# Robot clamp gripper for paired sheet parts

**Who and why**
- For press shops and welding-line builders, who order it from our catalogue, laid out to their parts.
- An air-driven clamp gripper on an adjustable frame, with locating pins, for moving a left and a right steel pressing together.

**The work**
- Two parts of up to 1.5 kg each, moved at up to 3 g.
- Each part offers two edges to grip (0.75 kg per grip) and two 10.6 mm locating holes. Locate each hole within 0.5 mm.
- Sheet: 1.2 mm, varying by ±0.08 mm.
- Gripped edges lie up to 620 mm apart, on two levels about 100 mm apart, and slope by up to about 20°.

**Each grip**
- 1,200 N on the sheet at 6 bar.
- Stays shut if the air fails or the line stops.
- Opens or closes within 0.5 s.
- When open, it lifts straight off, even where the sheet's edge reaches 20 mm behind the contact point.
- Reports "part held" and "fully open" at 24 V DC.

**Limits**
- Empty mass: 9 kg at most.
- Size: 800 mm wide, 500 mm high, 450 mm deep.
- Indoors, with press oil about.

**Fits**
- Robot face ISO 9409-1-50-4-M6.
- Two 6 mm air hoses from the robot's valve.
- One 12-pole rectangular connector, size 3A.

**Setting and service**
- A fitter resets every grip and pin with hand tools.
- The gripper comes off the robot without disturbing its settings or its own air lines.

**Business**
- 300 a year, hardly two laid out alike.
- Works cost: €2,400 at most, with tooling spread over five years.

The designer's answer:

## What 3 g does to an arm

The sheet itself asks little: 0.75 kg at 3 g is 22 N per grip. The arms feel more. A clamp, its joint and its share of sheet weigh about 1.4 kg. On the lower level they hang about 310 mm below the arm's root, so a sideways move twists that root with 1.4 × 29.4 × 0.31 = 13 N m. On the upper level it is about 8 N m. These moments size the joints. The 1,200 N squeeze closes on itself inside each clamp and never reaches the frame.

## One slotted beam

A welded frame would need new drawings and a new jig for every order, and could not be reset. An aluminium plate under all the grips, 620 × 300 × 8 mm, weighs 4.0 kg. A single extruded beam, 650 × 60 × 78 mm, weighs about 1.7 kg (970 mm² × 650 mm × 2.7 g/cm³) and leaves the space beside it open for arms.

Each face has two T-slots 40 mm apart, so a base can stand almost anywhere along it. The beam's hollow carries hoses and leads. It is 6063-T6, a good alloy for such a thin section.

The lines of the two front clamps enter the hollow through slots in the beam's front, 22 mm high and 136 mm long. A round hole would tie each front base to one place; along its slot it moves about 110 mm, until it meets its neighbours. The base covers only 84 mm, so a cover of nitrile foam, 3 mm thick, is pressed into each slot, with a hole for the lines. When a base moves, the fitter presses in a new cover and cuts its hole where the tube will stand. Two spare covers come with the gripper.

A slot takes 44 × 29² = 37,000 mm⁴ from about 480,000, so the beam is 8% less stiff fore and aft there. It also opens the section to twist. At 3 g the arms on one side twist it with about 13 + 8 + 3 = 24 N m. Taken as a plain lipped channel, 60 × 50 × 2 mm with 19 mm lips and held at both ends, it has a warping constant of 2.3 × 10⁸ mm⁶ and gives 24,000 × 136³ / (12 × 69,000 × 2.3 × 10⁸) = 0.0003 rad. That is an estimated 0.1 mm at a clamp 310 mm below.

## Arms that slide, turn and lean

Eight arms carry four clamps and four pins. Round tube lets one screwed collar free both sliding and turning; square tube would only slide. I choose 25 × 2 mm. Treated as a 300 mm cantilever, it gives 41 × 300³ / (3 × 69,000 × 9,630) = 0.55 mm at 3 g. A 16 × 1.5 mm tube would give five times that. The eight tubes weigh 0.75 kg in aluminium. In steel they would weigh 2.2 kg and take the gripper past 9 kg.

Four tubes are bent, to reach out and then down to the clamps. Four straight ones carry the pins. Clamp and pin shanks are also 25 mm, so one link serves all eight arms. It offsets the tool by 79 mm and holds it in a slit ball. The ball leans 19° before the shank meets the collar's mouth: 11 × tan 19° + 12.5 / cos 19° = 17.0 mm, in a mouth of 17.1 mm radius. Swinging the bent tube in its base adds the rest of the slope.

The pins are turned from acetal, which spares the sheet. Their 10 mm noses leave 0.3 mm all round in the 10.6 mm holes.

## Bases and screws that spare the polymer

Two kinds of base suffice. A flange base holds a tube square to the beam, and a saddle base holds one along its face. Screws that pinch polymer take 2 N m, or 2 / (0.2 × 0.006) = 1,670 N each. With two of them and a friction of 0.2, a flange base holds 2 × 0.2 × 3,340 × 0.0125 = 17 N m against 8. The saddle's pinch pair gives the same against 13 N m, and its four beam screws press on the tube as well. Flange screws pass through steel sleeves down to the beam and take 6 N m.

## Getting 1,200 N out of a 25 mm shank

Suction is out: at 0.6 bar of vacuum, 1,200 N needs a cup 160 mm across. A 21 mm piston fits inside the shank and gives 0.6 × π/4 × (21² − 4²) = 200 N. On a plain lever, 11 mm against 35 mm, that leaves 63 N at the tips. A cylinder working such a lever would need about 90 mm of bore. A toggle this small gives an estimated 450 to 660 N after friction and spring-back.

So the piston drives a wedge. A cam pin carries a needle-mounted ring, which runs on the lever's 0.6° ramp, and two plain-bored rollers, which run on tracks in the head. Under load I estimate a rise of 0.021 and a drag of 0.046. The 183 N left after the seals then give 183 / 0.067 = 2,700 N on the ramp and, after losses, about 1,400 N at the tips. I expect 1,200 N at the ends of the sheet tolerance.

The 7 mm pivot pin sees about 3,040 N and bends to 1,520 × 10 / 33.7 = 450 MPa, so it is hardened 100Cr6. Lever and head are 16MnCr5, case hardened where they roll.

## Staying shut, then getting out of the way

The rollers turn on plain bores on purpose: 0.1 × 5/12 = 0.042 of their load resists rolling back, with 0.004 more from rolling itself. That is twice the ramp's rise, so the jaw stays shut without air. It works only while the cam pin cannot turn in its yoke, so the pin is pressed in.

To lift off, the moving jaw must leave the sheet's path. At 24° of opening its tips would still stand under the sheet. The 25.5 mm stroke swings it 66°, and the tips retreat to 23 mm behind the contact point. The lever's heel passes out through a slot in the head's back.

## What 300 a year pays for

The gripper needs 2,400 links, 2,400 flange halves and 1,200 saddles a year. The cost aim decides for moulds in PA6-GF30; milling the links' collars and windows from aluminium would take several set-ups each. The two flange halves are alike, so one mould makes both. Moulding asks for even walls, draft and cored undersides.

Most clamp parts are turned or milled from metal, since they need strength or close fits. Side plates are laser cut. Contact tips are standard M6 set screws, and sensors, fittings and seals are bought.

## Air, signals and the wrist

A milled manifold on the beam's rear face has one closing and one opening gallery for all four clamps. Hoses of 4 mm run inside the bent tubes, and those of the two front clamps go on through the beam. Opening air reaches the underside of each piston through a fixed tube in the hollow rod, so the shank needs no outside pipe.

One sensor sees the sheet. A switch sees the yoke on the ramp and fully open. Four leads meet in a splitter behind the connector.

The robot adapter is separate. Two dowels locate it, and four screws beside the wrist hold it.

## Building and setting

The cam goes into the head first, then pivot pin, rod guide, piston and cap. Nut strips slide into the beam before its ends close, and the foam covers are pressed into its front slots. Bases, tubes and links follow, then pins and clamps, which are set on sample parts and tightened from the beam outward. The tips are set about 0.45 mm closer than the sheet. Hoses are then cut to length and drawn in with the leads, before the connector and the end caps close the beam.

## Against the brief

- **Payload at 3 g:** freshly tightened, the bases hold by the sums above. Polyamide creeps, though, and a flange base slips once its screws keep less than 8 / 17, or about half, of their pull. What they keep has to be measured before release, and a retightening interval set from it; slip of bases, links and balls to be tested.
- **Locating:** 0.3 mm of play at each hole, which leaves 0.2 mm of the 0.5 mm for setting and robot; accuracy on the robot to be tested.
- **Spread, levels and slope:** met. The outer grips stand about 620 mm apart and can be set further out; the ball gives 19° and the arm's swing the rest.
- **1,200 N over ±0.08 mm:** to be tested. About 1,000 N is expected at 5 bar.
- **Shut without air:** to be tested. It rests on the cam pin's press fit and is expected up to 0.18 mm over the set thickness. When the line stops with air on, the jaw stays shut only if the robot's valve does not then switch to opening. A bistable valve stays as it stands; the buyer has still to confirm that the robot has one.
- **0.5 s:** 25.5 mm at 100 mm/s is 0.26 s; to be tested.
- **Lift-off:** met, 23 mm, on level edges and on those that rise toward the clamp. Missed on an edge that falls toward it by 20° and reaches the full 20 mm in: it would catch the open jaw. Before release the jaw must swing wider than 66°; how far, and what stroke and shank length that takes, has to be worked out, and it may cost mass and opening time.
- **Signals and 24 V:** met, two signals per clamp.
- **Mass:** about 8 kg estimated; to be weighed.
- **Size:** met, about 710 × 420 × 390 mm of the 800 × 500 × 450 mm allowed.
- **Press oil:** nitrile seals and polyamide suit it; to be tested.
- **Robot face, air and connector:** met, with four M6 screws on a 50 mm circle, two 6 mm push-in fittings and a 12-pole connector of size 3A.
- **Resetting:** met with hand tools. The front bent arms' bases move about 110 mm along their slots, and a moved base takes a new foam cover. Longer moves also need new hoses and leads.
- **Removal:** met with four screws, two supply hoses and the connector.
- **300 a year, each different:** met with common modules.
- **Cost:** not costed. Shared moulds, one link and standard tips serve it. Parts, assembly and each gripper's share of the tooling, over 5 × 300 = 1,500 grippers, must be added up against €2,400 before release.

The model doesn't yet have the wider jaw swing: it still shows the 66° swing.

design.py (build123d, millimetres) builds the pieces and their assembly, and ends with product, the parts list, where each made piece names the folder of its shop programs. Its other words: bodies: what moves as one, the first standing still; joins: how the copies of a body hold; joints: a tree, each at 0 in the pose drawn; stops: copies that meet at the end of a range; followers: pushed along until they touch; cables: drawn only; order: each copy with the way it comes from, and how far; show: about six seconds of the product at work; stands: false if it is held, hung or bolted down; mounted: what a wall, door or bench holds; part_of: the larger machine; carries: the load of its use; yearly: how many are made in a year; spec: the ratings, loads, sizes and flows of such a product; drives: what moves each axis; tools: tool points with their payload. Part 1 of 3:

FILE: design.py
"""One slotted beam, eight tube arms, four pneumatic cam clamps and four locating pins."""
import math
from bisect import bisect
from collections import namedtuple
from itertools import accumulate

from build123d import *


UP = (Align.CENTER, Align.CENTER, Align.MIN)
DOWN = (Align.CENTER, Align.CENTER, Align.MAX)
SIDES = (1, -1)
DRAFT = 1  # degrees, on the moulded pieces
CORE_DRAFT = 0.6
EDGE = 0.3  # small lead-in chamfers
WALL, RIB, SKIRT = 3.5, 3, 2.3  # of the moulded pieces
CORE_R, STEP_R = RIB / 2, 0.6  # inside corners where their walls meet, and at bosses, steps and narrow channels
BOSS_R, SINK_BOSS_R = 5.9, 8.6  # round a screw's shank, and round its counterbore
M6_CLEAR, M6_SINK, M6_POCKET = 6.6, 12, 10.3  # clearance hole, counterbore, nut pocket across flats
M4_CLEAR, M4_SINK = 4.3, 7.4
WASHER_D, WASHER_T, WASHER_SINK = 12, 1.6, 12.6  # ISO 7089, under the heads that pinch the polyamide
SLEEVE_D, SLEEVE_FLANGE = 8.5, (12, 1)  # steel sleeves carry the screws of the flange bases and the connector plate down to the beam

# Beam
BEAM_L, BEAM_D, BEAM_H, BEAM_R = 650, 60, 78, 1.5
BEAM_Z = 380
BEAM_WALL, SLOT_WALL = 2, 1.8
SLOT_AT = 20  # from the middle of each face
SLOT_W, SLOT_LIP, SLOT_ROOM, SLOT_DEEP, SLOT_BEVEL = 6.2, 2.2, 11.4, 9.7, 2  # groove for slot 6 nuts
PORT_AT, PORT_BOSS, PORT_CORE, PORT_THREAD = 33.5, 7.4, 3.3, 12  # M4 screw ports
LINE_HOLE, PLUG_HOLE = 22, 13  # ways for the lines
STRIP_W, STRIP_T, STRIP_END = 10, 6, 8  # nut strips under the bases
GROMMET_X, GROMMET_HOLE, GROMMET_BORE, GROMMET_OD, GROMMET_F = 118, 16, 12, 21, 2
LINE_SLOT = (51, 136.4)  # in the front wall, as far as the front arms' bases can be reset: from the arm to the slot's middle, and length
LINE_COVER = (3, 19)  # foam that fills the slot: thickness, and hole for the lines

# End cap
END_T, END_BOSS_D, END_BOSS_H, END_BOSS_R, END_LUG = 3, 26, 9, 4, 4

# Tubes
TUBE_D, TUBE_WALL, BEND_R = 25, 2, 62.5
GRIP_D = TUBE_D + 0.04  # every bore that is drawn shut on a tube
FRONT_REACH, FRONT_DROP = 193, 115
REAR_REACH, REAR_DROP, REAR_INSET = 130, 212, 35
LONG_TUBE, SHORT_TUBE, LONG_TUBE_TOP = 215, 160, 28
TUBE_PLUG_HEAD, TUBE_PLUG_DEEP, TUBE_PLUG_GRIP = 1.6, 13, 0.5

# Flange base, two like halves
FLANGE_L, FLANGE_W, FLANGE_T, FLANGE_R, FLANGE_SCREW_X, FLANGE_SEAT = 84, 60, 13, 11, 31, 7.5
SPLIT = 0.3  # half the gap that the screws close
EAR_L, EAR_T, EAR_H, EAR_R, EAR_BLEND, EAR_CORE, EAR_RELIEF = 54, 24, 34, 10, 7, 1.8, (9, 15, 1.5)
NECK_D, NECK_H, NECK_BLEND = 33, 37, 9
CROSS_X, CROSS_Z, CROSS_SEAT, CROSS_HEX, CROSS_SINK = 18, 24, 6, 4, 12.6

# Saddle base
SADDLE_W, SADDLE_R, SADDLE_AXIS, SADDLE_SEAT, SADDLE_CROWN, SADDLE_NUT = 60, 11, 16.5, 25.2, 1.5, 12.5
SADDLE_TOP, PINCH_SINK = 2 * SADDLE_AXIS - SPLIT, 12.2  # countersink for DIN 7991
SADDLE_HOLE, SADDLE_LAND = 8, 2.5  # the screws' holes are cored wider, up to a land under each head

# Link
LINK_X, LINK_DROP = 79, 68
UPPER_R, UPPER_H, LOWER_R, LOWER_H = 16.5, 26, 21, 22
WAIST_X, WAIST_Y = 35, 11
LINK_BACK, LINK_BELLY = (24, 65), (9, 44)  # where the two slopes begin and end
RIB_X, RIB_TOP, WINDOW_Y, WINDOW_R = (33.5, 37), -37, 7, 4.5
PINCH = [(20.5, -13.5), (54, -79)]
PINCH_HEAD, PINCH_NUT, PINCH_GAP, PINCH_BOSS = 10, 8.5, 3.5, 16
LIP_Y, LIP_X, LIP_ROOTS, LIP_R = 4.5, (15.5, 59), [(9.5, 11), (65.5, 14.2)], 1.2  # each collar's seat runs on to its screw's boss: half the slit, the lips' backs, and where they meet the wall
EJECTOR_PADS, EJECTOR_R = [(35, 9), (52, 12.5)], 3.2
BALL_Z = -LINK_DROP - LOWER_H / 2
BALL_D, BALL_W, BALL_SLIT, BALL_PLAY, SEAT_LIP = 34, 20, 1.5, 0.04, 4
SEAT_SECTOR, SEAT_CORE = 30, 12  # a sector on each side, where the collar spreads, holds the ball from above, and the rest from below
SHANK_D = 24.98  # 25 h8, of clamps and pins
BALL_BORE = SHANK_D - 0.04  # the ball springs onto the shank
DOWEL_PILOT = 2  # holes for pinning a ball once it is set

# Locating pin
PIN_BODY, PIN_CONE, PIN_NOSE, PIN_NOSE_D, PIN_TIP_R, PIN_ROOT_R, PIN_CHAMFER = 55, 8, 25, 10, 3.5, 4, 2.5

# Connector and its plate
PLATE_X, PLATE_W, PLATE_R, PLATE_CUT, PLATE_SCREW_X = -1.5, 52, 9, 12, 14
PLUG_AT, PLUG_PITCH, PLUG_INSERT = (-5.5, 2), 30, 21
PLUG_W, PLUG_H, PLUG_FOOT, PLUG_EAR, PLUG_SPAN, PLUG_PIVOT = 24, 25, 3, 4.5, (-10, 23), (16.5, 13)
INSERT_D, INSERT_L = 4, 6
SPLITTER_L, SPLITTER_RIM, COUPLING_D, COUPLING_L, COUPLING_AT = 18, (16, 1.5), 6.5, 19, (42, -56)  # the sensors' harness, and its M5 coupling in each link

# The manifold stays on the beam with all its hoses, and the adapter on the robot. Two dowels locate beam, manifold and adapter, and
# four screws beside the wrist join them
MOUNT_L, MOUNT_H, MOUNT_R, MOUNT_X, MOUNT_SINK, DOWEL_D, DOWEL_L, DOWEL_OUT = 126, 56, 6, 55, 11, 6, 32, 3.5
DOWEL_SLOT = 7  # in the beam one dowel stands in a hole and the other in a slot of this length, which takes up the error in their distance
MANIFOLD_T, MANIFOLD_WAIST, MANIFOLD_SCREW_X, MANIFOLD_SEAT = 20, (54, 36), 36, 12
GALLERIES, GALLERY_D, INLET_X, AIR_THREAD, AIR_THREAD_L = [(-9.5, 13.5), (9.5, 6.5)], 5, 12, 6, 5  # closing, opening
ADAPTER_T, ADAPTER_SEAT, ADAPTER_BORE = 12, 5.5, 25
ISO_FACE, ISO_FACE_H, ISO_PCD, ISO_PILOT, ISO_PILOT_H, ISO_PIN, ISO_SEAT, PILOT_EDGE = 63, 3, 50, 31.5, 5, 6, 7, 0.5  # ISO 9409-1-50-4-M6

# Clamp body: z runs up the shank from the point of the head, +x toward the tips
HEAD_W, HEAD_H = 28, 70
HEAD_NOSE = [(0, 0), (10, 4), (HEAD_W / 2, 18)]
SHANK_TOP, SHANK_ROOT = 127, 0.5
SLOT_Y, SLOT_TOP, SLOT_NOTCH = 5, 41, 1.5
BORE, BORE_RELIEF, FLOOR, GUIDE_D, GUIDE_Z, ROD_CLEAR = 21, (21.4, 2), 76, 14, 69, 8.5
CAP_THREAD, THREAD_CORE, CAP_THREAD_Z, RUN_OUT_Z, BORE_TOP = 23, 22, 122, 120.4, 119.5  # M23 x 1
TRACK_Y, TRACK_Z, TRACK_END, TRACK_ROOT, NOSE_MOUTH = 10.8, (3.3, 45.5), (4.7, 2.2), 0.5, 4.5  # the pocket's lower end slopes with the nose
YOKE_ROOM_X, YOKE_ROOM_Y, YOKE_ROOM_TOP, POCKET_R = -7.5, 6.5, 67.5, 2.5
JAW_SCREWS, JAW_THREAD, JAW_MOUTH = [(s * 9.5, z) for z in (49, 64) for s in SIDES], 10, 5.4
COVER_SCREWS = [(-7.5, 35.5), (7.5, 13.5)]
COVER_T, COVER_TOP, COVER_INSET, COVER_HOLE, COVER_SINK = 1.5, 39.5, 0.8, 3.5, 5.6

# Cam
# A wedge that locks by friction wherever the sheet stops it. The cam pin is fast in the yoke. A ring on needles runs on the lever's flank, and two
# rollers, which turn on the pin as plain bearings, run on the head's tracks. The knee swings the jaw, the lead-in takes up the play, the ramp squeezes.
# Closing: under load the ramp rises 0.021; the rollers' bearings drag 0.1 x 5 / 12 = 0.042 and rolling 0.004. The 183 N that the seals leave
# give 2,700 N on the ramp and 1,400 N at the tips; 1,200 N on sheet 0.08 thicker or thinner, 1,000 N at 5 bar.
# Without air: the drag is twice the rise, so the jaw stays locked, on sheet up to 0.18 thicker too. Opening takes 130 N of 168 N at worst.
# Flank, ring, rollers and tracks are hardened, ground and packed with MoS2 grease for life, and bear about 1,500 MPa; the needles last 30 million cycles.
PIVOT, CAM_PIN, RESERVE = (8, 29.5), (-3, 10.5), 1  # the pin with the piston on its seat; nominal sheet stops it within the reserve
CAM_RAMP, RAMP_TOP, CAM_BENDS = 0.6, 17, [(40, 3.5), (6.5, 42)]  # degrees; (radius, degrees) of lead-in and knee
CAM_PLAY, CAM_RUN_OUT, HOOK_X, HOOK_Z, HOOK_R, HUB_R = 0.4, 0.3, -10.2, 21.5, 0.8, 6
PIVOT_D, PIVOT_L, CAM_PIN_D, CAM_PIN_L, PIN_EDGE = 7, HEAD_W - 0.1, 5, 2 * TRACK_Y - 0.2, 0.2
ROLLER_D, ROLLER_W, ROLLER_BEVEL, CAM_RING_D, NEEDLE_D = 12, 4.3, (1.5, 0.4), 10, 1
TIGHT, PIN_TIGHT, FEED_TIGHT, BUSH_TIGHT, RUNNING = 0.02, 0.015, 0.03, 0.05, 0.04
BUSH_SPARE = 0.035  # a bush's bore closes by this when it is pressed in
CAM_EYE_D = CAM_PIN_D - TIGHT  # the yoke's eyes, H7: the wedge locks only on a pin that cannot turn. It is pressed in oiled, with a forked shim beside the ring
TRACK_X = CAM_PIN[0] - ROLLER_D / 2
YOKE_X = (YOKE_ROOM_X + 0.3, PIVOT[0] - PIVOT_D / 2 - 0.1, 11.2)  # back; legs, which the pivot pin steadies; flag for the clamp switch
YOKE_Z, YOKE_Y, FORK_TOP, FORK_R = (6, 41.8), 6.3, 36, 1.5
ROD_D, ROD_THREAD, ROD_THREAD_L, ROD_RELIEF, ROD_LEAD, ROD_NECK, GUIDE_LEAD = 8, 5, 6, (0.6, 1.2), (0.4, 1), (7.4, 1.5), 0.5
PISTON_D, PISTON_Z, PISTON_EDGE, STOP_D, RING_ROOT, RING_W, RING_Z = 20.7, (79, 88), 0.4, 12, 17.5, 2.65, 85.2
BAND_Z, BAND_W, BAND_T = 80.2, 2.5, 1.55
FEED_D, FEED_WALL, FEED_Z, FEED_ROOM, FEED_ROOM_Z = 4, 0.7, (81, 120), 4.8, 54
FEED_LEAD, FEED_LEAD_ANGLE = 1.5, 15  # lead-in for the feed seal, ISO 3601-2, on both ends
FEED_SEAL_Z, FEED_SEAL_D, ROD_SEAL_Z, ROD_SEAL_D, ROD_SEAL_W = 84.5, 7.3, 72.3, 10.5, 2
VENT_D, VENT_Z, KEY_HOLE_X, KEY_HOLE, CAP_KEY_Y, CAP_KEY = 2, 77.5, 5.8, (2, 2.5), 8, (3, 3)
CAP_Z, CAP_SPIGOT, CAP_SEAL_Z, CAP_EDGE, CAP_THREAD_LEAD, CAP_RELIEF = (115, 131), 20.9, 117.4, 0.5, 0.7, (21.4, 1.5)
AIR_PORTS, AIR_PORT_THREAD, AIR_PORT_DEEP = (7.2, -2.3), 4.5, 6.2  # closing, opening
AIR_WAY_D, AIR_WAY_Z, CLOSE_WAY_X = FEED_D - 2 * FEED_WALL, 126.5, 6.3
STROKE, UNLOCKED, OPENING = 25.5, 9, 66
CAP_STOP_D, CAP_STOP_Z = 8, PISTON_Z[1] + STROKE  # keeps the open piston off the closing port
BAR, TIP_FORCE, PAYLOAD = 6, 1200, 0.75  # each clamp: air, newtons at the tips, kilograms of sheet
PISTON_FORCE = round(BAR / 10 * math.pi * (BORE**2 - FEED_D**2) / 4)

# Jaws
LEVER_T, ARM_Z, ARM_X, ARM_SCREWS = 9.8, (4, 14), 33, (19, 29)
ARM_THREAD, ARM_DRILLED, ARM_CORE = 6.5, 8, 3.3  # blind M4 holes, which keep clear of the arm's root
TIP_X, TIP_Y, SHEET_Z, SHEET_T = 43, 7.5, 26, 1.2
JAW_W, JAW_END, CARRIER_T, CARRIER_X, CARRIER_CROSS = 26, 48.5, 7, 14.5, 36
JAW_PLATE_X, JAW_TOP, SHELF_Z, JAW_SEAT_X, JAW_KEY, JAW_ROOT = 23, 68.5, (36.5, 44), 17.5, 2, 1
SENSOR_X, SENSOR_D, SENSOR_HOLE, SENSOR_L, SENSOR_GAP = 38, 6.5, 6.6, 25, 0.8
SWITCH_W, SWITCH_T, SWITCH_Z, SWITCH_PLAY = 6, 5, (38, 66), 0.2  # sees the yoke's flag on the ramp and fully open
SWITCH_SCREW_Z, SWITCH_SINK, SWITCH_WAY = 50, (3.4, 6.7), (7, 61)
SWITCH_X = YOKE_X[2] + SENSOR_GAP + SWITCH_T
UPPER_TIP_L, LOWER_TIP_L, SENSOR_SCREW_L = 25, 35, 6  # the tips are set about 0.45 closer than the sheet, and the clamp springs; drawn touching
LOCK_WASHER, THIN_NUT = (6.1, 9.9, 1.6), 3
FITTING_H, FITTING_COLLAR, FITTING_STOP, Y_FITTING_H, Y_PITCH = 10.5, 2.2, 1.5, 21, 9
HOSE_D, LEAD_D, HOSE_R, LEAD_R, HOSE_X, HOSE_Y = 4, 2.5, 13, 8.5, 20, 3.3

# The arms as they are set. x: base along the beam; swing: tube in its base; drop and turn: link on the tube;
# tilt and lean: ball in the link; spin and out: clamp or pin in the ball; cap: where the ports face.
Arm = namedtuple("Arm", "name kind x swing drop turn tilt lean spin out cap")
ARMS = [
    Arm("left inner", "front", -177.5, 17, 65, 149, -5, 17, 70, 31, 150),
    Arm("right inner", "front", 173, -20, 71, 207, 1, 19, -69, 35, 170),
    Arm("left outer", "rear", -239, 0, 171, -116, 0, 0, 195, 24, 0),
    Arm("right outer", "rear", 243.5, 0, 169, 108, 0, 0, 157, 35, 0),
    Arm("left front", "long", -255.5, 0, 169, -50, 0, 0, 0, 33, 0),
    Arm("right front", "long", 250.5, 0, 167, -135, 0, 0, 0, 29, 0),
    Arm("left under", "short", -229, 0, 128, 152, 0, 0, 0, 11, 0),
    Arm("right under", "short", 224.5, 0, 130, 20, 0, 0, 0, 10, 0),
]

# Each clamp's lines: two corners (x, z) of the hoses' loop over the link; where the sensor lead leaves the link (y, depth), and the corners (x, y, z) of its bow over the fixed jaw
HOSE_LOOPS = [((82, -11), (59, -8)), ((80, -13), (60, -12)), ((66, -12), (47, -16)), ((71, -8), (48, -6))]
LEAD_BOWS = [(5, 92, [(29, -13, 75), (38, 3, 75)]), (2, 86, [(34, 7, 77), (34, -11, 72)]), (0, 92, []), (0, 96, [])]

# How far each arm can be reset by hand from where it stands, until it meets its neighbour or comes out of its collar; None: it turns all round.
# The lines are unplugged for this and cut to the new lengths, and a front base that is moved gets a new foam cover in its slot; they are drawn as set
Reset = namedtuple("Reset", "base tube_slide tube_turn link_slide link_turn shank_slide shank_turn")
RESETS = [
    Reset((-6.2, 108), (0, 37), (-27, 329), (-5.2, 50), None, (-17.9, 40), None),
    Reset((-106, 5.7), (0, 37), None, (-11.3, 44), None, (-20.3, 36), None),
    Reset((-57.5, 59), (-4.2, 65), (-186, 3), (-110.8, 36.6), (-224, 22), (-13.1, 47), None),
    Reset((-85.2, 53), (-4.2, 65), (-7, 187), (-108.8, 110), (-51, 215), (-22.5, 36), None),
    Reset((-41.5, 6.2), (-111.1, 115), (-75, 172), (-111.1, 115), (-75, 172), (-20, 43), None),
    Reset((-5.7, 46.5), (-109.1, 115), (-169, 71), (-109.1, 115), (-169, 71), (-24, 39), None),
    Reset((-57, 369.5), (0, 37), (-122, 221), (-36.6, 40), (-122, 221), (-42, 45), None),
    Reset((-369.5, 61.5), (0, 37), (-221, 114), (-93, 95), (-221, 114), (-43, 45), None),
]

# The two stampings. In plan: corners of the web, its windows (x, y, length, width, angle), and (x, y, depth, curl) along each fold.
# From the front: the slot in the inner wall
Stamping = namedtuple("Stamping", "side arms web windows wall flange slot trim")
WEB_KNEE, SET_DOWN, TAKE_AWAY = 290, 70, 300
LEFT_PART = Stamping(
    -1, (0, 2, 4, 6),
    [(-77, -70), (-77, -118), (-86, -141), (-114, -161), (-125, -184), (-131, -192), (-140, -189), (-147, -169), (-162, -169), (-167, -176), (-200, -147), (-231, -121), (-275, -88), (-304, -58), (-330, -49),
     (-351, -47), (-351, 0), (-330, 45), (-328, 88), (-286, 79), (-284, 13), (-214, -15)],
    [(-138, -86, 62, 42, 152)],
    [(-78, -70, 56, 0), (-214, -15, 57, 0), (-256, 2, 58, 0), (-270, 8, 63, 8), (-283, 13, 81, 40)],
    [(-167, -176, 17, 0), (-181, -164, 21, 0), (-200, -147, 52, 0), (-231, -121, 54, 0), (-275, -88, 54, 0), (-304, -58, 45, 0), (-330, -49, 42, 0), (-372, -47, 42, 0)],
    (-202, -15, 76),
    [(-380, 110), (-353, 110), (-353, 98), (-361, 90, 12), (-368, 67), (-363, 65, 3), (-363, 57, 2), (-369, 56), (-369, 50), (-380, 50)])
RIGHT_PART = Stamping(
    1, (1, 3, 5, 7),
    [(68, -64), (69, -118), (79, -141), (106, -162), (108, -179), (120, -186), (127, -165), (165, -161), (199, -152), (218, -123), (269, -26), (285, -19), (329, -15), (329, 85),
     (290, 89), (281, -5), (205, -26)],
    [(128, -84, 62, 42, 25), (172, -114, 7, 6, 25)],
    [(69, -64, 57, 0), (205, -26, 60, 0), (251, -13, 63, 0), (266, -9, 66, 6), (280, -5, 79, 34)],
    [(271, -27, 11, 0), (285, -21, 10, 0), (315, -18, 10, 0), (330, -16, 11, 0), (346, -14, 22, 0)],
    (198, -26, 69),
    [(370, 110), (330, 110), (330, 86), (343, 77, 8), (343, 66, 4), (334, 61), (334, 50), (370, 50)])
DIMPLE_R, DIMPLE_FLOOR, DIMPLE_DEEP, PIN_HOLE, WALL_SLOT = 20, 9, 7.5, 10.6, (24, 7)
WALL_PAD, PAD_DEEP, WINDOW_RIM = (40, 20, 7), 1.3, (4.5, 0.8)  # embossed round the slot; width and height of the rim round the large window


# ---------------------------------------------------------------- helpers
def rounded(corners):
    """A face through corners (x, y) or (x, y, radius)."""
    with BuildSketch(mode=Mode.PRIVATE) as shape:
        points = [c[:2] for c in corners]
        area = sum(a[0] * b[1] - a[1] * b[0] for a, b in zip(points, points[1:] + points[:1]))
        Polygon(*(points if area > 0 else points[::-1]), align=None)
        for c in corners:
            if len(c) > 2:
                fillet(shape.vertices().sort_by_distance((c[0], c[1], 0))[0], c[2])
    return shape.sketch


def both_ways(half):
    """Corners above the x axis, followed by their mirror images."""
    return half + [(c[0], -c[1], *c[2:]) for c in reversed(half) if c[1]]


def turned(profile):
    """A solid of revolution about z through (radius, z) corners."""
    with BuildPart(mode=Mode.PRIVATE) as solid:
        with BuildSketch(Plane.XZ):
            add(rounded(profile))
        revolve(axis=Axis.Z)
    return solid.part


def across(y):
    """The plane of side views (x, z), at y; it faces -y."""
    return Plane.XZ.offset(-y)


def slope(degrees):
    return math.tan(math.radians(degrees))


def cored(plan, depth, r):
    """A moulded pocket over a plan, with draft; r rounds the edge of its floor, and its upright corners are a little rounder."""
    corner = r + depth * slope(DRAFT) + 0.1
    with BuildPart(mode=Mode.PRIVATE) as pocket:
        with BuildSketch():
            for face in plan.faces():
                add(offset(offset(face, -corner, mode=Mode.PRIVATE), corner, mode=Mode.PRIVATE))
        extrude(amount=depth, taper=DRAFT)
        fillet(pocket.edges().group_by(Axis.Z)[-1], r)
    return pocket.part


def boss_with_root(r, end, root):
    """A moulded boss that hangs from z = root down to z = end, with draft and a round at its root."""
    foot = r + (root - end) * slope(DRAFT)
    return turned([(0, end), (r, end), (foot, root, STEP_R), (foot + 2 * STEP_R, root), (foot + 2 * STEP_R, root + 1), (0, root + 1)])


# ---------------------------------------------------------------- frame
def slot_places():
    """The mouth of each of the eight grooves in the beam's section; local +y points out of the beam."""
    return [Rot(0, 0, a) * Pos(s * SLOT_AT, (BEAM_D if a % 180 else BEAM_H) / 2) for a in (0, 90, 180, 270) for s in SIDES]


def beam_section():
    y, z, inner = BEAM_D / 2, BEAM_H / 2, SLOT_AT - SLOT_ROOM / 2 - SLOT_WALL
    deep, bevel = SLOT_DEEP + SLOT_WALL, SLOT_BEVEL + 1
    quarter = [(inner, z - BEAM_WALL, 1), (inner, z - deep + bevel), (inner + bevel, z - deep), (y - deep, z - deep, 1), (y - deep, inner + bevel), (y - deep + bevel, inner), (y - BEAM_WALL, inner, 1)]
    groove = [(SLOT_W / 2, 1), (SLOT_W / 2, -SLOT_LIP), (SLOT_ROOM / 2, -SLOT_LIP), (SLOT_ROOM / 2, SLOT_BEVEL - SLOT_DEEP), (SLOT_ROOM / 2 - SLOT_BEVEL, -SLOT_DEEP)]
    hollow = rounded(both_ways([(-c[0], *c[1:]) for c in reversed(quarter)] + quarter))
    groove = rounded(groove + [(-a, b) for a, b in reversed(groove)])
    with BuildSketch(mode=Mode.PRIVATE) as section:
        RectangleRounded(BEAM_D, BEAM_H, BEAM_R)
        add(hollow, mode=Mode.SUBTRACT)
        with Locations(*slot_places()):
            add(groove, mode=Mode.SUBTRACT)
        with Locations((0, PORT_AT), (0, -PORT_AT)):
            Circle(PORT_BOSS / 2)
            Rectangle(PORT_BOSS * 0.6, 2 * (z - 1 - PORT_AT), align=(Align.CENTER, Align.CENTER))
            Circle(PORT_CORE / 2, mode=Mode.SUBTRACT)
    return section.sketch


def beam_holes():
    """(x, z, diameter, side) of the ways through the front (-1) and the rear wall (1)."""
    return [(PLATE_X + PLUG_AT[0], PLUG_AT[1], PLUG_HOLE, -1), *((s * GROMMET_X, 0, GROMMET_HOLE, 1) for s in SIDES)]


def line_slots():
    """(x, z) of the middle of each slot in the front wall."""
    return [(arm.x - math.copysign(LINE_SLOT[0], arm.x), 0) for arm in ARMS[:2]]


def mount_dowels():
    return [(s * MOUNT_X, 0) for s in SIDES]


def dowel_slot():
    """(x, z) on the beam's rear face."""
    with BuildSketch(mode=Mode.PRIVATE) as slot:
        with Locations(mount_dowels()[1]):
            SlotOverall(DOWEL_SLOT, DOWEL_D + RUNNING)
    return slot.sketch


def make_beam():
    section, slot = beam_section(), dowel_slot()
    with BuildPart() as beam:
        with BuildSketch(Plane.YZ):
            add(section)
        extrude(amount=BEAM_L / 2, both=True)
        for x, z, d, side in beam_holes() + [(*mount_dowels()[0], DOWEL_D + TIGHT, 1)]:
            with Locations(Plane((x, side * BEAM_D / 2, z), z_dir=(0, side, 0))):
                Cylinder(d / 2, 2 * BEAM_WALL, align=DOWN, mode=Mode.SUBTRACT)
        with BuildSketch(across(BEAM_D / 2)):
            add(slot)
        extrude(amount=2 * BEAM_WALL, mode=Mode.SUBTRACT)
        with BuildSketch(across(-BEAM_D / 2)):
            with Locations(*line_slots()):
                SlotOverall(LINE_SLOT[1], LINE_HOLE)
        extrude(amount=-2 * BEAM_WALL, mode=Mode.SUBTRACT)
        with Locations(*(Plane((s * BEAM_L / 2, 0, t * PORT_AT), z_dir=(s, 0, 0)) for s in SIDES for t in SIDES)):
            Cylinder(2, PORT_THREAD, align=DOWN, mode=Mode.SUBTRACT)  # M4
    return beam.part


def make_end_cap():
    with BuildPart() as cap:
        with BuildSketch():
            RectangleRounded(BEAM_D, BEAM_H, BEAM_R)
        extrude(amount=END_T, taper=DRAFT)
        with BuildSketch(Plane.XY.offset(END_T)):
            Circle(END_BOSS_D / 2)
        extrude(amount=END_BOSS_H, taper=5)
        fillet(cap.edges().sort_by(Axis.Z)[-1], END_BOSS_R)
        with BuildSketch():
            Circle(END_BOSS_D / 2 - END_T + 0.3)
        extrude(amount=END_BOSS_H, taper=5, mode=Mode.SUBTRACT)
        with BuildSketch():  # a lug in the mouth of each groove
            with Locations(*(at * Pos(0, -SLOT_LIP / 2 - 0.2) for at in slot_places())):
                Rectangle(SLOT_W - 0.2, SLOT_LIP - 0.4)
        extrude(amount=-END_LUG, taper=2 * DRAFT)
        with Locations((0, PORT_AT, END_T), (0, -PORT_AT, END_T)):
            CounterSinkHole(4.4 / 2, 9 / 2, counter_sink_angle=90)
    return cap.part


def make_nut_strip(pitch):
    """Slides in a groove of the beam; z = 0 bears under the lips."""
    with BuildPart() as strip:
        with BuildSketch():
            Rectangle(pitch + 2 * STRIP_END, STRIP_W)
            with GridLocations(pitch, 0, 2, 1):
                Circle(3, mode=Mode.SUBTRACT)  # M6
        extrude(amount=-STRIP_T)
    return strip.part


def make_flange_strip():
    return make_nut_strip(2 * FLANGE_SCREW_X)


def make_saddle_strip():
    return make_nut_strip(2 * SLOT_AT)


def make_straight_tube(length):
    with BuildPart() as tube:
        with BuildSketch():
            Circle(TUBE_D / 2)
            Circle(TUBE_D / 2 - TUBE_WALL, mode=Mode.SUBTRACT)
        extrude(amount=-length)
    return tube.part


def make_bent_tube(reach, drop):
    """Up z for reach, then along x for drop."""
    with BuildPart() as tube:
        with BuildLine(Plane.XZ) as path:
            FilletPolyline((0, 0), (0, reach), (drop, reach), radius=BEND_R)
        with BuildSketch():
            Circle(TUBE_D / 2)
            Circle(TUBE_D / 2 - TUBE_WALL, mode=Mode.SUBTRACT)
        sweep(path=path.line)
    return tube.part


def make_long_tube():
    return make_straight_tube(LONG_TUBE)


def make_short_tube():
    return make_straight_tube(SHORT_TUBE)


def make_front_tube():
    return make_bent_tube(FRONT_REACH, FRONT_DROP)


def make_rear_tube():
    return make_bent_tube(REAR_REACH, REAR_DROP)


def cross_screw_rooms():
    """Hole, hexagon pocket and counterbore of a flange half's two cross screws; the pocket takes a nut or a head."""
    with BuildPart(mode=Mode.PRIVATE) as rooms:
        for s in SIDES:
            seat = Plane((s * CROSS_X, CROSS_SEAT, CROSS_Z), x_dir=(0, 0, 1), z_dir=(0, 1, 0))
            with Locations(seat):
                Cylinder(M6_CLEAR / 2, CROSS_SEAT - SPLIT, align=DOWN)
            with BuildSketch(seat):
                RegularPolygon(M6_POCKET / 2, 6, major_radius=False)
            extrude(amount=CROSS_HEX, taper=-DRAFT)
            with BuildSketch(seat.offset(CROSS_HEX)):
                Circle(CROSS_SINK / 2)
            extrude(amount=FLANGE_W, taper=-DRAFT)
    return rooms.part


def sleeve_seat():
    """Room for a sleeve's flange, which bears on the beam."""
    with BuildPart(mode=Mode.PRIVATE) as seat:
        Cylinder(SLEEVE_FLANGE[0] / 2 + 0.2, SLEEVE_FLANGE[1], align=UP)
    return seat.part


def flange_neck():
    """In plan: the collar and its two ears."""
    with BuildSketch(mode=Mode.PRIVATE) as plan:
        RectangleRounded(EAR_L, EAR_T, 3)
        Circle(NECK_D / 2)
        fillet(plan.vertices().filter_by(lambda v: abs(math.hypot(v.X, v.Y) - NECK_D / 2) < 0.01), NECK_BLEND)
    return plan.sketch


def flange_pockets():
    """A flange half is cored from the beam's side, and ribbed from the seat to its screws"""
    screws, ring, plan = [(s * FLANGE_SCREW_X, SLOT_AT) for s in SIDES], GRIP_D / 2 + RIB, flange_neck()
    with BuildPart(mode=Mode.PRIVATE) as pockets:
        for inset, boss, top, r in ((SKIRT, BOSS_R, FLANGE_SEAT - WALL, STEP_R), (RIB, SINK_BOSS_R, FLANGE_T - WALL, CORE_R), (RIB, SINK_BOSS_R, FLANGE_T - 0.5, STEP_R)):
            with BuildSketch(mode=Mode.PRIVATE) as level:
                if top > FLANGE_T - WALL:  # up into the blend
                    add(plan)
                    offset(amount=EAR_CORE)
                else:
                    RectangleRounded(FLANGE_L - 2 * inset, FLANGE_W - 2 * inset, FLANGE_R - inset)
                split(bisect_by=across(SPLIT + inset), keep=Keep.BOTTOM)
                Circle(ring + inset - SKIRT, mode=Mode.SUBTRACT)
                with Locations(*screws):
                    Circle(boss, mode=Mode.SUBTRACT)
                for x, y in (*screws, (0, FLANGE_W)):
                    with Locations((x / 2, y / 2)):
                        Rectangle(math.hypot(x, y), inset, rotation=math.degrees(math.atan2(y, x)), mode=Mode.SUBTRACT)
            add(cored(level.sketch, top, r))
        with BuildSketch(mode=Mode.PRIVATE) as ears:  # up into the ears
            with Locations(*((s * 19.3, 6.3) for s in SIDES)):
                Rectangle(10.4, 6.2)
        add(cored(ears.sketch, CROSS_Z - CROSS_SINK / 2 - 1, CORE_R))
        with Locations(*screws):
            add(sleeve_seat())
    return pockets.part


def ear_reliefs():
    """The ears are cored from the split, round the cross screws"""
    with BuildPart(mode=Mode.PRIVATE) as reliefs:
        with BuildSketch(across(SPLIT)):
            with Locations(*((s * (CROSS_X + 0.6), CROSS_Z + 1) for s in SIDES)):
                RectangleRounded(*EAR_RELIEF[:2], 3)
        extrude(amount=-EAR_RELIEF[2], taper=2 * DRAFT)
    return reliefs.part


def make_flange_half():
    """The beam's face is z = 0, the tube stands on z; the half lies on +y."""
    shoulders = rounded([(-EAR_L, 0), (EAR_L, 0), (EAR_L, EAR_H - EAR_R), (EAR_L / 2, EAR_H - EAR_R), (EAR_L / 2 - 0.2, EAR_H, EAR_R - 0.5), (0.2 - EAR_L / 2, EAR_H, EAR_R - 0.5),
                         (-EAR_L / 2, EAR_H - EAR_R), (-EAR_L, EAR_H - EAR_R)])
    plan, rooms, pockets, reliefs = flange_neck(), cross_screw_rooms(), flange_pockets(), ear_reliefs()
    with BuildPart() as half:
        with BuildSketch():
            RectangleRounded(FLANGE_L, FLANGE_W, FLANGE_R)
        extrude(amount=FLANGE_T, taper=DRAFT)
        with BuildSketch(Plane.XY.offset(FLANGE_T)):
            add(plan)
        extrude(amount=EAR_H - FLANGE_T, taper=DRAFT)
        fillet(half.faces().filter_by(Plane.XY).group_by(Axis.Z)[1][0].inner_wires()[0].edges(), EAR_BLEND)
        with BuildSketch(Plane.XZ):
            add(shoulders)
        extrude(amount=FLANGE_W, both=True, mode=Mode.INTERSECT)
        with BuildSketch(Plane.XY.offset(EAR_H)):
            Circle(NECK_D / 2 - 0.8)
        extrude(amount=NECK_H - EAR_H, taper=10)
        split(bisect_by=across(SPLIT), keep=Keep.BOTTOM)
        add(turned([(0, 0), (GRIP_D / 2, 0), (GRIP_D / 2, NECK_H - 0.6), (GRIP_D / 2 + 0.6, NECK_H), (0, NECK_H)]), mode=Mode.SUBTRACT)
        add(rooms, mode=Mode.SUBTRACT)
        with Locations(*((s * FLANGE_SCREW_X, SLOT_AT, FLANGE_SEAT) for s in SIDES)):
            Cylinder(SLEEVE_D / 2, FLANGE_T, align=DOWN, mode=Mode.SUBTRACT)
            Cone(M6_SINK / 2, M6_SINK / 2 + FLANGE_T * slope(DRAFT), FLANGE_T, align=UP, mode=Mode.SUBTRACT)
        add([pockets, reliefs], mode=Mode.SUBTRACT)
    return half.part


def saddle_screws():
    return [(s * SLOT_AT, t * SLOT_AT) for s in SIDES for t in SIDES]


def pinch_screws():
    return [(s * SLOT_AT, 0) for s in SIDES]


def saddle_pockets(depth, middle, near, bosses):
    """Saddle and cap are cored from their split, round bosses (places, radius, where it begins); ribs carry the tube"""
    inner, reach = SADDLE_W / 2 - RIB, SLOT_AT - RIB
    with BuildPart(mode=Mode.PRIVATE) as pockets:
        with BuildSketch():
            for x0, x1, y0, y1 in ((-middle, middle, 1.5, 8.5), (-14, 14, 11.5, 18.5), (-reach, reach, 21.5, inner), (16.8, inner, near, reach), (-inner, -16.8, near, reach)):
                with Locations(*(((x0 + x1) / 2, s * (y0 + y1) / 2) for s in SIDES)):
                    RectangleRounded(x1 - x0, y1 - y0, 0.8)
        extrude(amount=depth, taper=DRAFT)
        for places, r, start in bosses:
            with Locations(*((x, y, start) for x, y in places)):
                Cone(r, r + depth * slope(DRAFT), depth, align=UP, mode=Mode.SUBTRACT)
    return pockets.part


def saddle_bed_pockets():
    top = SADDLE_AXIS - SPLIT
    return Pos(0, 0, top) * Rot(180, 0, 0) * saddle_pockets(top - WALL, 12, 7.8, [(saddle_screws() + pinch_screws(), BOSS_R, 0)])


def make_saddle():
    """The beam's face is z = 0; the tube lies along y."""
    top = SADDLE_AXIS - SPLIT
    pockets = saddle_bed_pockets()
    with BuildPart() as saddle:
        with BuildSketch(Plane.XY.offset(top)):
            RectangleRounded(SADDLE_W, SADDLE_W, SADDLE_R)
        extrude(amount=-top, taper=DRAFT)
        with Locations(Pos(0, 0, SADDLE_AXIS) * Rot(90, 0, 0)):
            Cylinder(GRIP_D / 2, 2 * SADDLE_W, mode=Mode.SUBTRACT)
        for places, d in ((saddle_screws(), SADDLE_HOLE), (pinch_screws(), M6_CLEAR)):
            with Locations(*places):
                Cone(d / 2 + top * slope(CORE_DRAFT), d / 2, top, align=UP, mode=Mode.SUBTRACT)
        with BuildSketch(Plane.XY.offset(SADDLE_NUT)):
            with Locations(*pinch_screws()):
                RegularPolygon(M6_POCKET / 2, 6, major_radius=False, rotation=30)
        extrude(amount=-SADDLE_NUT, taper=-CORE_DRAFT, mode=Mode.SUBTRACT)
        add(pockets, mode=Mode.SUBTRACT)
    return saddle.part


def saddle_cap_pockets():
    low = SADDLE_AXIS + SPLIT
    bosses = [(saddle_screws() + pinch_screws(), BOSS_R, 0), (saddle_screws(), SINK_BOSS_R - 0.4, SADDLE_SEAT - WALL - low)]
    ribbed, depth = saddle_pockets(SADDLE_AXIS - 2 * SPLIT - RIB, 13.6, 1.5, bosses), SADDLE_SEAT - SADDLE_LAND - low
    with BuildPart(mode=Mode.PRIVATE) as pockets:
        add(Pos(0, 0, low) * ribbed)
        with Locations(*((x, y, low) for x, y in saddle_screws() + pinch_screws())):
            Cone(SADDLE_HOLE / 2 + depth * slope(CORE_DRAFT), SADDLE_HOLE / 2, depth, align=UP)
    return pockets.part


def make_saddle_cap():
    """In the saddle's coordinates."""
    low, top, pockets = SADDLE_AXIS + SPLIT, SADDLE_TOP, saddle_cap_pockets()
    with BuildPart() as cap:
        with BuildSketch(Plane.XY.offset(low)):
            RectangleRounded(SADDLE_W, SADDLE_W, SADDLE_R)
        extrude(amount=SADDLE_AXIS + SADDLE_CROWN, taper=DRAFT)
        with BuildSketch(Plane.XZ):
            with BuildLine():
                Polyline((-14, top), (-SADDLE_W, top), (-SADDLE_W, 0), (SADDLE_W, 0), (SADDLE_W, top), (14, top))
                ThreePointArc((14, top), (0, top + SADDLE_CROWN), (-14, top))
            make_face()
        extrude(amount=SADDLE_W, both=True, mode=Mode.INTERSECT)
        with Locations(Pos(0, 0, SADDLE_AXIS) * Rot(90, 0, 0)):
            Cylinder(GRIP_D / 2, 2 * SADDLE_W, mode=Mode.SUBTRACT)
        with Locations(*((x, y, SADDLE_SEAT) for x, y in saddle_screws())):
            Cylinder(M6_CLEAR / 2, SADDLE_LAND, align=DOWN, mode=Mode.SUBTRACT)
            Cone(WASHER_SINK / 2 - 0.1, WASHER_SINK / 2 + 0.1, 10, align=UP, mode=Mode.SUBTRACT)
        with Locations(*((x, y, top) for x, y in pinch_screws())):
            CounterSinkHole(M6_CLEAR / 2, PINCH_SINK / 2, counter_sink_angle=90)
        add(pockets, mode=Mode.SUBTRACT)
    return cap.part


def link_channels():
    """In plan: the window behind the upper collar, the bridge over the rib, and the slit of the lower collar."""
    window = rounded(both_ways([(6, LIP_Y), (LIP_X[0], LIP_Y, LIP_R), (*LIP_ROOTS[0], LIP_R), (RIB_X[0], WINDOW_Y - 0.3, WINDOW_R)]))
    bridge = rounded(both_ways([(RIB_X[0] - 6, WINDOW_Y), (RIB_X[1] + 5, WINDOW_Y)]))
    slit = rounded(both_ways([(RIB_X[1], WINDOW_Y + 0.2, WINDOW_R), (*LIP_ROOTS[1], LIP_R), (LIP_X[1], LIP_Y, LIP_R), (LINK_X - 8, LIP_Y)]))
    return window, bridge, slit


def ball_seat(way):
    """Core of the ball's seat, drawn toward the top (way 1) or the bottom (-1). Its two fingers reach past the ball's middle and form the lips on the far side."""
    reach, r = 120, BALL_D / 2
    arc, middle = (180 - SEAT_SECTOR, 0) if way > 0 else (SEAT_SECTOR, 90)
    lip = math.sqrt(r * r - SEAT_LIP**2)
    mouth = turned([(0, 0), (SEAT_CORE, 0), (SEAT_CORE, way * SEAT_LIP), (lip, way * SEAT_LIP), (r + 0.1, way * LOWER_H / 2), (r + reach * slope(DRAFT), way * reach), (0, way * reach)])
    with BuildPart(mode=Mode.PRIVATE) as finger:
        with BuildSketch(Plane.XZ.rotated((0, 0, middle - arc / 2))):
            with BuildLine():
                RadiusArc((r, 0), (lip, -way * SEAT_LIP), way * r)
                Polyline((lip, -way * SEAT_LIP), (SEAT_CORE, -way * SEAT_LIP), (SEAT_CORE, way * LOWER_H / 2), (r + 0.1, way * LOWER_H / 2), (r, 0))
            make_face()
        revolve(axis=Axis.Z, revolution_arc=arc)
    with BuildPart(mode=Mode.PRIVATE) as seat:
        add(mouth)
        with PolarLocations(0, 2):
            add(finger.part)
    return seat.part


def link_cores(way):
    """The room that opens toward the top (way 1) or the bottom (-1) of a link."""
    (window, bridge, slit), seat, reach = link_channels(), ball_seat(way), 120
    with BuildPart(mode=Mode.PRIVATE) as room:
        for plan, (x, z) in zip((window, slit), PINCH):
            with BuildSketch(Plane.XY.offset(z)):
                add(plan)
            extrude(amount=way * (reach / 2 - z * (way > 0) + (way < 0) * (reach / 2 + z)), taper=-CORE_DRAFT)
            with Locations(Pos(x, 0, z) * Rot(90, 0, 0)):
                Cylinder(PINCH_BOSS / 2, 4 * WAIST_Y, mode=Mode.SUBTRACT)
            with BuildSketch(Plane.XY.offset(z)):
                with Locations((x, 0)):
                    Rectangle(PINCH_BOSS + 1, 2 * PINCH_GAP)
            extrude(amount=way * (PINCH_BOSS / 2 + 1), taper=-DRAFT)
        if way > 0:
            with BuildSketch(Plane.XY.offset(RIB_TOP)):
                add(bridge)
            extrude(amount=reach / 2 - RIB_TOP, taper=-CORE_DRAFT)
            with Locations(*((x, s * y, BALL_Z + PINCH_BOSS / 4) for x, y in EJECTOR_PADS for s in SIDES)):
                Cone(EJECTOR_R + 0.4, EJECTOR_R + 0.4 - 1.2 * reach * slope(CORE_DRAFT), 1.2 * reach, align=UP, mode=Mode.SUBTRACT)
        (x, y), end = (LIP_ROOTS[1], -LINK_DROP) if way > 0 else (LIP_ROOTS[0], -UPPER_H)
        with BuildSketch(Plane.XY.offset(end)):  # the lips end with their collar
            with Locations((x, 0)):
                Rectangle(2 * WINDOW_Y, 2 * (y - 2))
        extrude(amount=way * reach / 2, taper=-CORE_DRAFT)
        mouth = (-PINCH[0][1] if way > 0 else UPPER_H + PINCH[0][1])
        with Locations((0, 0, PINCH[0][1])):
            add(turned([(0, 0), (GRIP_D / 2, 0), (GRIP_D / 2, way * (mouth - 0.8)), (GRIP_D / 2 + 0.5, way * mouth), (GRIP_D / 2 + 1.2, way * reach / 2), (0, way * reach / 2)]))
        with Locations((LINK_X, 0, BALL_Z)):
            add(seat)
    return room.part


def make_link(drilled=True):
    """The tube's collar hangs from the origin; the ball's collar lies toward +x. Heads on +y, nuts on -y."""
    low = -LINK_DROP - LOWER_H
    side = rounded([(-UPPER_R - 2, 0), (LINK_BACK[0], 0, 9), (LINK_BACK[1], -LINK_DROP, 3), (LINK_X + LOWER_R + 2, -LINK_DROP), (LINK_X + LOWER_R + 2, low), (LINK_BELLY[1], low, 7),
                    (LINK_BELLY[0], -UPPER_H, 3), (-UPPER_R - 2, -UPPER_H)])
    cores = [link_cores(way) for way in SIDES]

    def tangent(x, r, way):
        far = math.hypot(WAIST_X - x, WAIST_Y)
        a = math.atan2(WAIST_Y, WAIST_X - x) + way * math.acos(r / far)
        return x + r * math.cos(a), r * math.sin(a)

    (x1, y1), (x2, y2) = tangent(0, UPPER_R, 1), tangent(LINK_X, LOWER_R, -1)
    with BuildPart() as link:
        with BuildSketch(Plane.XY.offset(1)):
            with BuildLine():
                for s in SIDES:
                    FilletPolyline((x1, s * y1), (WAIST_X, s * WAIST_Y), (x2, s * y2), radius=12)
                ThreePointArc((x1, y1), (-UPPER_R, 0), (x1, -y1))
                ThreePointArc((x2, y2), (LINK_X + LOWER_R, 0), (x2, -y2))
            make_face()
        extrude(amount=low - 2)
        with BuildSketch(Plane.XZ):
            add(side)
        extrude(amount=LOWER_R + 1, both=True, taper=CORE_DRAFT, mode=Mode.INTERSECT)
        for core in cores:
            add(core, mode=Mode.SUBTRACT)
        for x, z in PINCH:
            with Locations(Plane((x, PINCH_HEAD, z), z_dir=(0, 1, 0))):
                Cylinder(M6_CLEAR / 2, 2 * PINCH_HEAD, align=DOWN, mode=Mode.SUBTRACT)
                Cone(WASHER_SINK / 2 - 0.1, WASHER_SINK / 2 + 0.2, LOWER_R, align=UP, mode=Mode.SUBTRACT)
            with BuildSketch(across(-PINCH_NUT)):
                with Locations((x, z)):
                    RegularPolygon(M6_POCKET / 2, 6, major_radius=False, rotation=30)
            extrude(amount=LOWER_R, taper=-DRAFT, mode=Mode.SUBTRACT)
        with Locations(*(Plane((LINK_X, 0, BALL_Z), z_dir=out) for out in [(0, 1, 0)] + [(1, 0, 0)] * drilled)):
            Cylinder(DOWEL_PILOT / 2, LOWER_R + 1, align=UP, mode=Mode.SUBTRACT)
    return link.part


def make_ball():
    """A slit ball that lets a shank lean in the link's collar, and shuts on it with the collar."""
    with BuildPart() as ball:
        Sphere((BALL_D - BALL_PLAY) / 2)
        Cylinder(BALL_D, BALL_W, mode=Mode.INTERSECT)
        Cylinder(BALL_BORE / 2, BALL_W, mode=Mode.SUBTRACT)
        chamfer(ball.edges().filter_by(GeomType.CIRCLE).filter_by(lambda e: abs(e.radius - BALL_BORE / 2) < 0.01), EDGE)
        Box(BALL_D, BALL_SLIT, BALL_W, align=(Align.MAX, Align.CENTER, Align.CENTER), mode=Mode.SUBTRACT)
    return ball.part


def make_locating_pin():
    r, nose, tip = SHANK_D / 2, PIN_NOSE_D / 2, -PIN_BODY - PIN_CONE - PIN_NOSE
    with BuildPart() as pin:
        add(turned([(0, 0), (r - PIN_CHAMFER, 0), (r, -PIN_CHAMFER), (r, -PIN_BODY), (nose, -PIN_BODY - PIN_CONE, PIN_ROOT_R), (nose, tip, PIN_TIP_R), (0, tip)]))
    return pin.part


def plate_screws():
    return [(s * PLATE_SCREW_X, s * SLOT_AT) for s in SIDES]


def plug_screws():
    return [(PLUG_AT[0] + s * PLUG_PITCH / 2, PLUG_AT[1]) for s in SIDES]


def make_connector_plate():
    x, y = PLATE_W / 2, FLANGE_W / 2
    half = [(x, PLATE_CUT - y, 5), (x, y, PLATE_R), (PLATE_CUT - x, y, 5)]
    outline = rounded(half + [(-a, -b, r) for a, b, r in half])
    inside = [(x - SKIRT, PLATE_CUT - y + 1, 3), (x - SKIRT, y - SKIRT, PLATE_R - SKIRT), (PLATE_CUT - x + 1, y - SKIRT, 3)]
    inside = rounded(inside + [(-a, -b, r) for a, b, r in inside])
    floor, step = FLANGE_T - RIB, FLANGE_SEAT - WALL
    bosses = [(plate_screws(), BOSS_R, 0, step), (plate_screws(), SINK_BOSS_R, step, floor), (plug_screws(), INSERT_D, FLANGE_T - INSERT_L - 1, floor), ([PLUG_AT], SPLITTER_RIM[0] / 2 + 1.5, floor - 1, floor)]
    with BuildPart(mode=Mode.PRIVATE) as room:  # cored from the beam's side
        add(cored(inside, floor, CORE_R))
        for places, r, end, root in bosses:
            with Locations(*places):
                add(boss_with_root(r, end, root), mode=Mode.SUBTRACT)
    with BuildPart() as plate:
        with BuildSketch():
            add(outline)
        extrude(amount=FLANGE_T, taper=DRAFT)
        add(room.part, mode=Mode.SUBTRACT)
        with Locations(*((a, b, FLANGE_SEAT) for a, b in plate_screws())):
            Cylinder(SLEEVE_D / 2, FLANGE_T, align=DOWN, mode=Mode.SUBTRACT)
            Cone(M6_SINK / 2, M6_SINK / 2 + FLANGE_T * slope(DRAFT), FLANGE_T, align=UP, mode=Mode.SUBTRACT)
        with Locations(*plug_screws()):
            Cylinder(INSERT_D / 2, FLANGE_T, align=UP, mode=Mode.SUBTRACT)  # for heat-set inserts
        with Locations(PLUG_AT):
            Cone(PLUG_HOLE / 2 + FLANGE_T * slope(DRAFT), PLUG_HOLE / 2, FLANGE_T, align=UP, mode=Mode.SUBTRACT)
        with Locations((*PLUG_AT, FLANGE_T)):
            Cylinder(SPLITTER_RIM[0] / 2 + 0.1, SPLITTER_RIM[1], align=DOWN, mode=Mode.SUBTRACT)  # the housing holds the splitter's rim in here
        with Locations(*plate_screws()):
            add(sleeve_seat(), mode=Mode.SUBTRACT)
    return plate.part


def manifold_screws():
    return [(s * MANIFOLD_SCREW_X, t * SLOT_AT) for s in SIDES for t in SIDES]

def adapter_screws():
    return [(s * MOUNT_X, t * SLOT_AT) for s in SIDES for t in SIDES]


def robot_screws():
    return [(s * ISO_PCD / 8**0.5, t * ISO_PCD / 8**0.5) for s in SIDES for t in SIDES]


def air_ports():
    """The manifold's outlets, in its ends, and its inlets, in its upper edge; z points out."""
    outlets = [Plane((s * MOUNT_L / 2, y, z), x_dir=(0, math.copysign(1, y), 0), z_dir=(s, 0, 0)).location for s in (-1, 1) for y, z in GALLERIES]
    inlets = [Plane((s * INLET_X, -MANIFOLD_WAIST[1] / 2, z), x_dir=(0, 0, 1), z_dir=(0, -1, 0)).location for s, (_, z) in zip(SIDES, GALLERIES)]
    return outlets, inlets


def inlet_depths():
    return [MANIFOLD_WAIST[1] / 2 + y for y, _ in GALLERIES]


def manifold_outline():
    x, y, (a, b) = MOUNT_L / 2, MOUNT_H / 2, (size / 2 for size in MANIFOLD_WAIST)
    return rounded(both_ways([(-x, y, MOUNT_R), (-a, y, 2), (-a, b, MOUNT_R), (a, b, MOUNT_R), (a, y, 2), (x, y, MOUNT_R)]))


def make_manifold():
    """The beam's rear face is z = 0."""
    outline, (outlets, inlets) = manifold_outline(), air_ports()
    with BuildPart() as manifold:
        with BuildSketch():
            add(outline)
        extrude(amount=MANIFOLD_T)
        with Locations(*((x, y, MANIFOLD_T) for x, y in manifold_screws())):
            CounterBoreHole(M6_CLEAR / 2, MOUNT_SINK / 2, MANIFOLD_T - MANIFOLD_SEAT)
        with Locations(*((x, y, MANIFOLD_T) for x, y in adapter_screws())):
            Hole(5 / 2)
            Hole(3, MANIFOLD_SEAT + 1)  # M6
        with Locations(*((x, y, MANIFOLD_T) for x, y in mount_dowels())):
            Hole((DOWEL_D - TIGHT) / 2)
        for port, depth in zip(outlets + inlets, [MOUNT_L / 2] * len(outlets) + inlet_depths()):
            with Locations(port):
                Cylinder(GALLERY_D / 2, depth, align=DOWN, mode=Mode.SUBTRACT)
                Cylinder(AIR_THREAD / 2, AIR_THREAD_L, align=DOWN, mode=Mode.SUBTRACT)
    return manifold.part


def adapter_outline():
    with BuildSketch(mode=Mode.PRIVATE) as outline:
        RectangleRounded(MOUNT_L, MOUNT_H, MOUNT_R)
        Circle(ISO_FACE / 2)
        fillet(outline.vertices().filter_by(lambda v: abs(math.hypot(v.X, v.Y) - ISO_FACE / 2) < 0.01), 2 * MOUNT_R)
    return outline.sketch


def make_robot_adapter():
    """It meets the manifold at z = 0."""
    outline, face = adapter_outline(), ADAPTER_T + ISO_FACE_H
    with BuildPart() as adapter:
        with BuildSketch():
            add(outline)
        extrude(amount=ADAPTER_T)
        Cylinder(ISO_FACE / 2, face, align=UP)
        Cylinder((ISO_PILOT - TIGHT) / 2, face + ISO_PILOT_H, align=UP)  # pilot h7
        chamfer(adapter.edges().sort_by(Axis.Z)[-1], PILOT_EDGE)
        Hole(ADAPTER_BORE / 2)
        with Locations(*((x, y, ADAPTER_T) for x, y in adapter_screws())):
            CounterBoreHole(M6_CLEAR / 2, MOUNT_SINK / 2, ADAPTER_T - ADAPTER_SEAT)
        with Locations(*(Pos(x, y, 0) * Rot(180, 0, 0) for x, y in robot_screws())):
            CounterBoreHole(M6_CLEAR / 2, MOUNT_SINK / 2, ISO_SEAT)
        with Locations(*(Pos(x, y, 0) * Rot(180, 0, 0) for x, y in mount_dowels())):
            CounterSinkHole((DOWEL_D + TIGHT) / 2, DOWEL_D / 2 + PILOT_EDGE, counter_sink_angle=90)
        with Locations((0, ISO_PCD / 2, face)):
            Hole((ISO_PIN - TIGHT) / 2)
    return adapter.part


# ---------------------------------------------------------------- clamp
def head_outline():
    nose = HEAD_NOSE + [(HEAD_W / 2, HEAD_H)]
    return rounded(nose + [(-x, z) for x, z in reversed(nose[1:])])


def head_slot():
    """Seen from the front, (y, z): the jaw's slot, with a relief in each corner."""
    with BuildSketch(mode=Mode.PRIVATE) as slot:
        Rectangle(2 * SLOT_Y, SLOT_TOP, align=(Align.CENTER, Align.MIN))
        with Locations(*((s * (SLOT_Y - 1), SLOT_TOP - 0.7) for s in SIDES)):
            Circle(SLOT_NOTCH)
    return slot.sketch


def head_pocket(y, low, top):
    """Seen from the front, (y, z)."""
    with BuildSketch(mode=Mode.PRIVATE) as pocket:
        with Locations((0, (low + top) / 2)):
            RectangleRounded(2 * y, top - low, POCKET_R)
    return pocket.sketch


def head_pockets():
    """The rollers' room at its tracks and further forward, its mouth in the nose, and the yoke's room."""
    low, top = TRACK_Z
    return head_pocket(TRACK_Y, low + TRACK_END[1], top), head_pocket(TRACK_Y, low, top), head_pocket(TRACK_Y, -top, top), head_pocket(YOKE_ROOM_Y, SLOT_TOP - 5, YOKE_ROOM_TOP)


def cover_holes():
    """Each cheek's tapped holes, z pointing out."""
    return [Plane((s * x, s * HEAD_W / 2, z), z_dir=(0, s, 0)).location for s in SIDES for x, z in COVER_SCREWS]


def make_clamp_body():
    outline, slot, (tracks, *pockets, room) = head_outline(), head_slot(), head_pockets()
    r, (relief_d, relief_w), floors = BORE / 2, BORE_RELIEF, (TRACK_X + TRACK_END[0], NOSE_MOUTH)
    bore = turned([(0, YOKE_ROOM_TOP - 1), (ROD_CLEAR / 2, YOKE_ROOM_TOP - 1), (ROD_CLEAR / 2, GUIDE_Z), (GUIDE_D / 2, GUIDE_Z), (GUIDE_D / 2, FLOOR - EDGE), (GUIDE_D / 2 + EDGE, FLOOR),
                   (relief_d / 2, FLOOR), (relief_d / 2, FLOOR + relief_w), (r, FLOOR + relief_w), (r, BORE_TOP), (THREAD_CORE / 2, RUN_OUT_Z), (THREAD_CORE / 2, CAP_THREAD_Z),
                   (CAP_THREAD / 2, CAP_THREAD_Z), (CAP_THREAD / 2, SHANK_TOP), (0, SHANK_TOP)])
    with BuildPart(mode=Mode.PRIVATE) as bed:
        for section, x in ((tracks, TRACK_X), (pockets[0], floors[0])):
            with BuildSketch(Plane.YZ.offset(x)):
                add(section)
        loft(ruled=True)
        fillet(bed.faces().sort_by(Axis.X)[0].edges(), TRACK_ROOT)
    with BuildPart(mode=Mode.PRIVATE) as yoke_room:
        with BuildSketch(Plane.YZ.offset(YOKE_ROOM_X)):
            add(room)
        extrude(amount=HEAD_W)
        fillet(yoke_room.faces().sort_by(Axis.X)[0].edges(), TRACK_ROOT)
    with BuildPart() as body:
        with BuildSketch(Plane.XZ):
            add(outline)
        extrude(amount=HEAD_W / 2, both=True)
        with Locations((0, 0, HEAD_H)):
            Cylinder(SHANK_D / 2, SHANK_TOP - HEAD_H, align=UP)
        chamfer(body.edges().sort_by(Axis.Z)[-1], EDGE)
        fillet(body.edges().filter_by(GeomType.CIRCLE).sort_by(Axis.Z)[0], SHANK_ROOT)
        add(bore, mode=Mode.SUBTRACT)
        with BuildSketch(Plane.YZ):
            add(slot)
        extrude(amount=HEAD_W / 2, both=True, mode=Mode.SUBTRACT)
        add([bed.part, yoke_room.part], mode=Mode.SUBTRACT)
        for pocket, floor in zip(pockets, floors):
            with BuildSketch(Plane.YZ.offset(floor)):
                add(pocket)
            extrude(amount=HEAD_W, mode=Mode.SUBTRACT)
        with Locations(Pos(PIVOT[0], 0, PIVOT[1]) * Rot(90, 0, 0)):
            Cylinder(PIVOT_D / 2, HEAD_W, mode=Mode.SUBTRACT)
        with Locations(*cover_holes()):
            Cylinder(2.5 / 2, HEAD_W / 2 - TRACK_Y, align=DOWN, mode=Mode.SUBTRACT)  # M2.5
        with Locations(*(Plane((-HEAD_W / 2, y, z), z_dir=(1, 0, 0)) for y, z in JAW_SCREWS)):
            Cylinder(2, JAW_THREAD, align=UP, mode=Mode.SUBTRACT)  # M4
            Cone(JAW_MOUTH / 2, 0, JAW_MOUTH / 2, align=UP, mode=Mode.SUBTRACT)
        with Locations(*(Plane((JAW_THREAD - HEAD_W / 2, y, z), z_dir=(1, 0, 0)) for y, z in JAW_SCREWS)):
            Cylinder(M4_CLEAR / 2, HEAD_W, align=UP, mode=Mode.SUBTRACT)
    return body.part


def cover_outline():
    half = [(HEAD_NOSE[1][0] - COVER_INSET, HEAD_NOSE[1][1] + COVER_INSET, 2), (HEAD_W / 2 - COVER_INSET, HEAD_NOSE[2][1], 10), (HEAD_W / 2 - COVER_INSET, COVER_TOP, 2)]
    return rounded([(0, COVER_INSET, 5)] + half + [(-x, z, r) for x, z, r in reversed(half)])


def make_side_plate():
    """Flat; it covers the end of the pivot pin."""
    outline = cover_outline()
    with BuildPart() as plate:
        with BuildSketch():
            add(outline)
        extrude(amount=COVER_T)
        with Locations(*((-x, z, COVER_T) for x, z in COVER_SCREWS)):
            CounterSinkHole(COVER_HOLE / 2, COVER_SINK / 2, counter_sink_angle=90)
    return plate.part
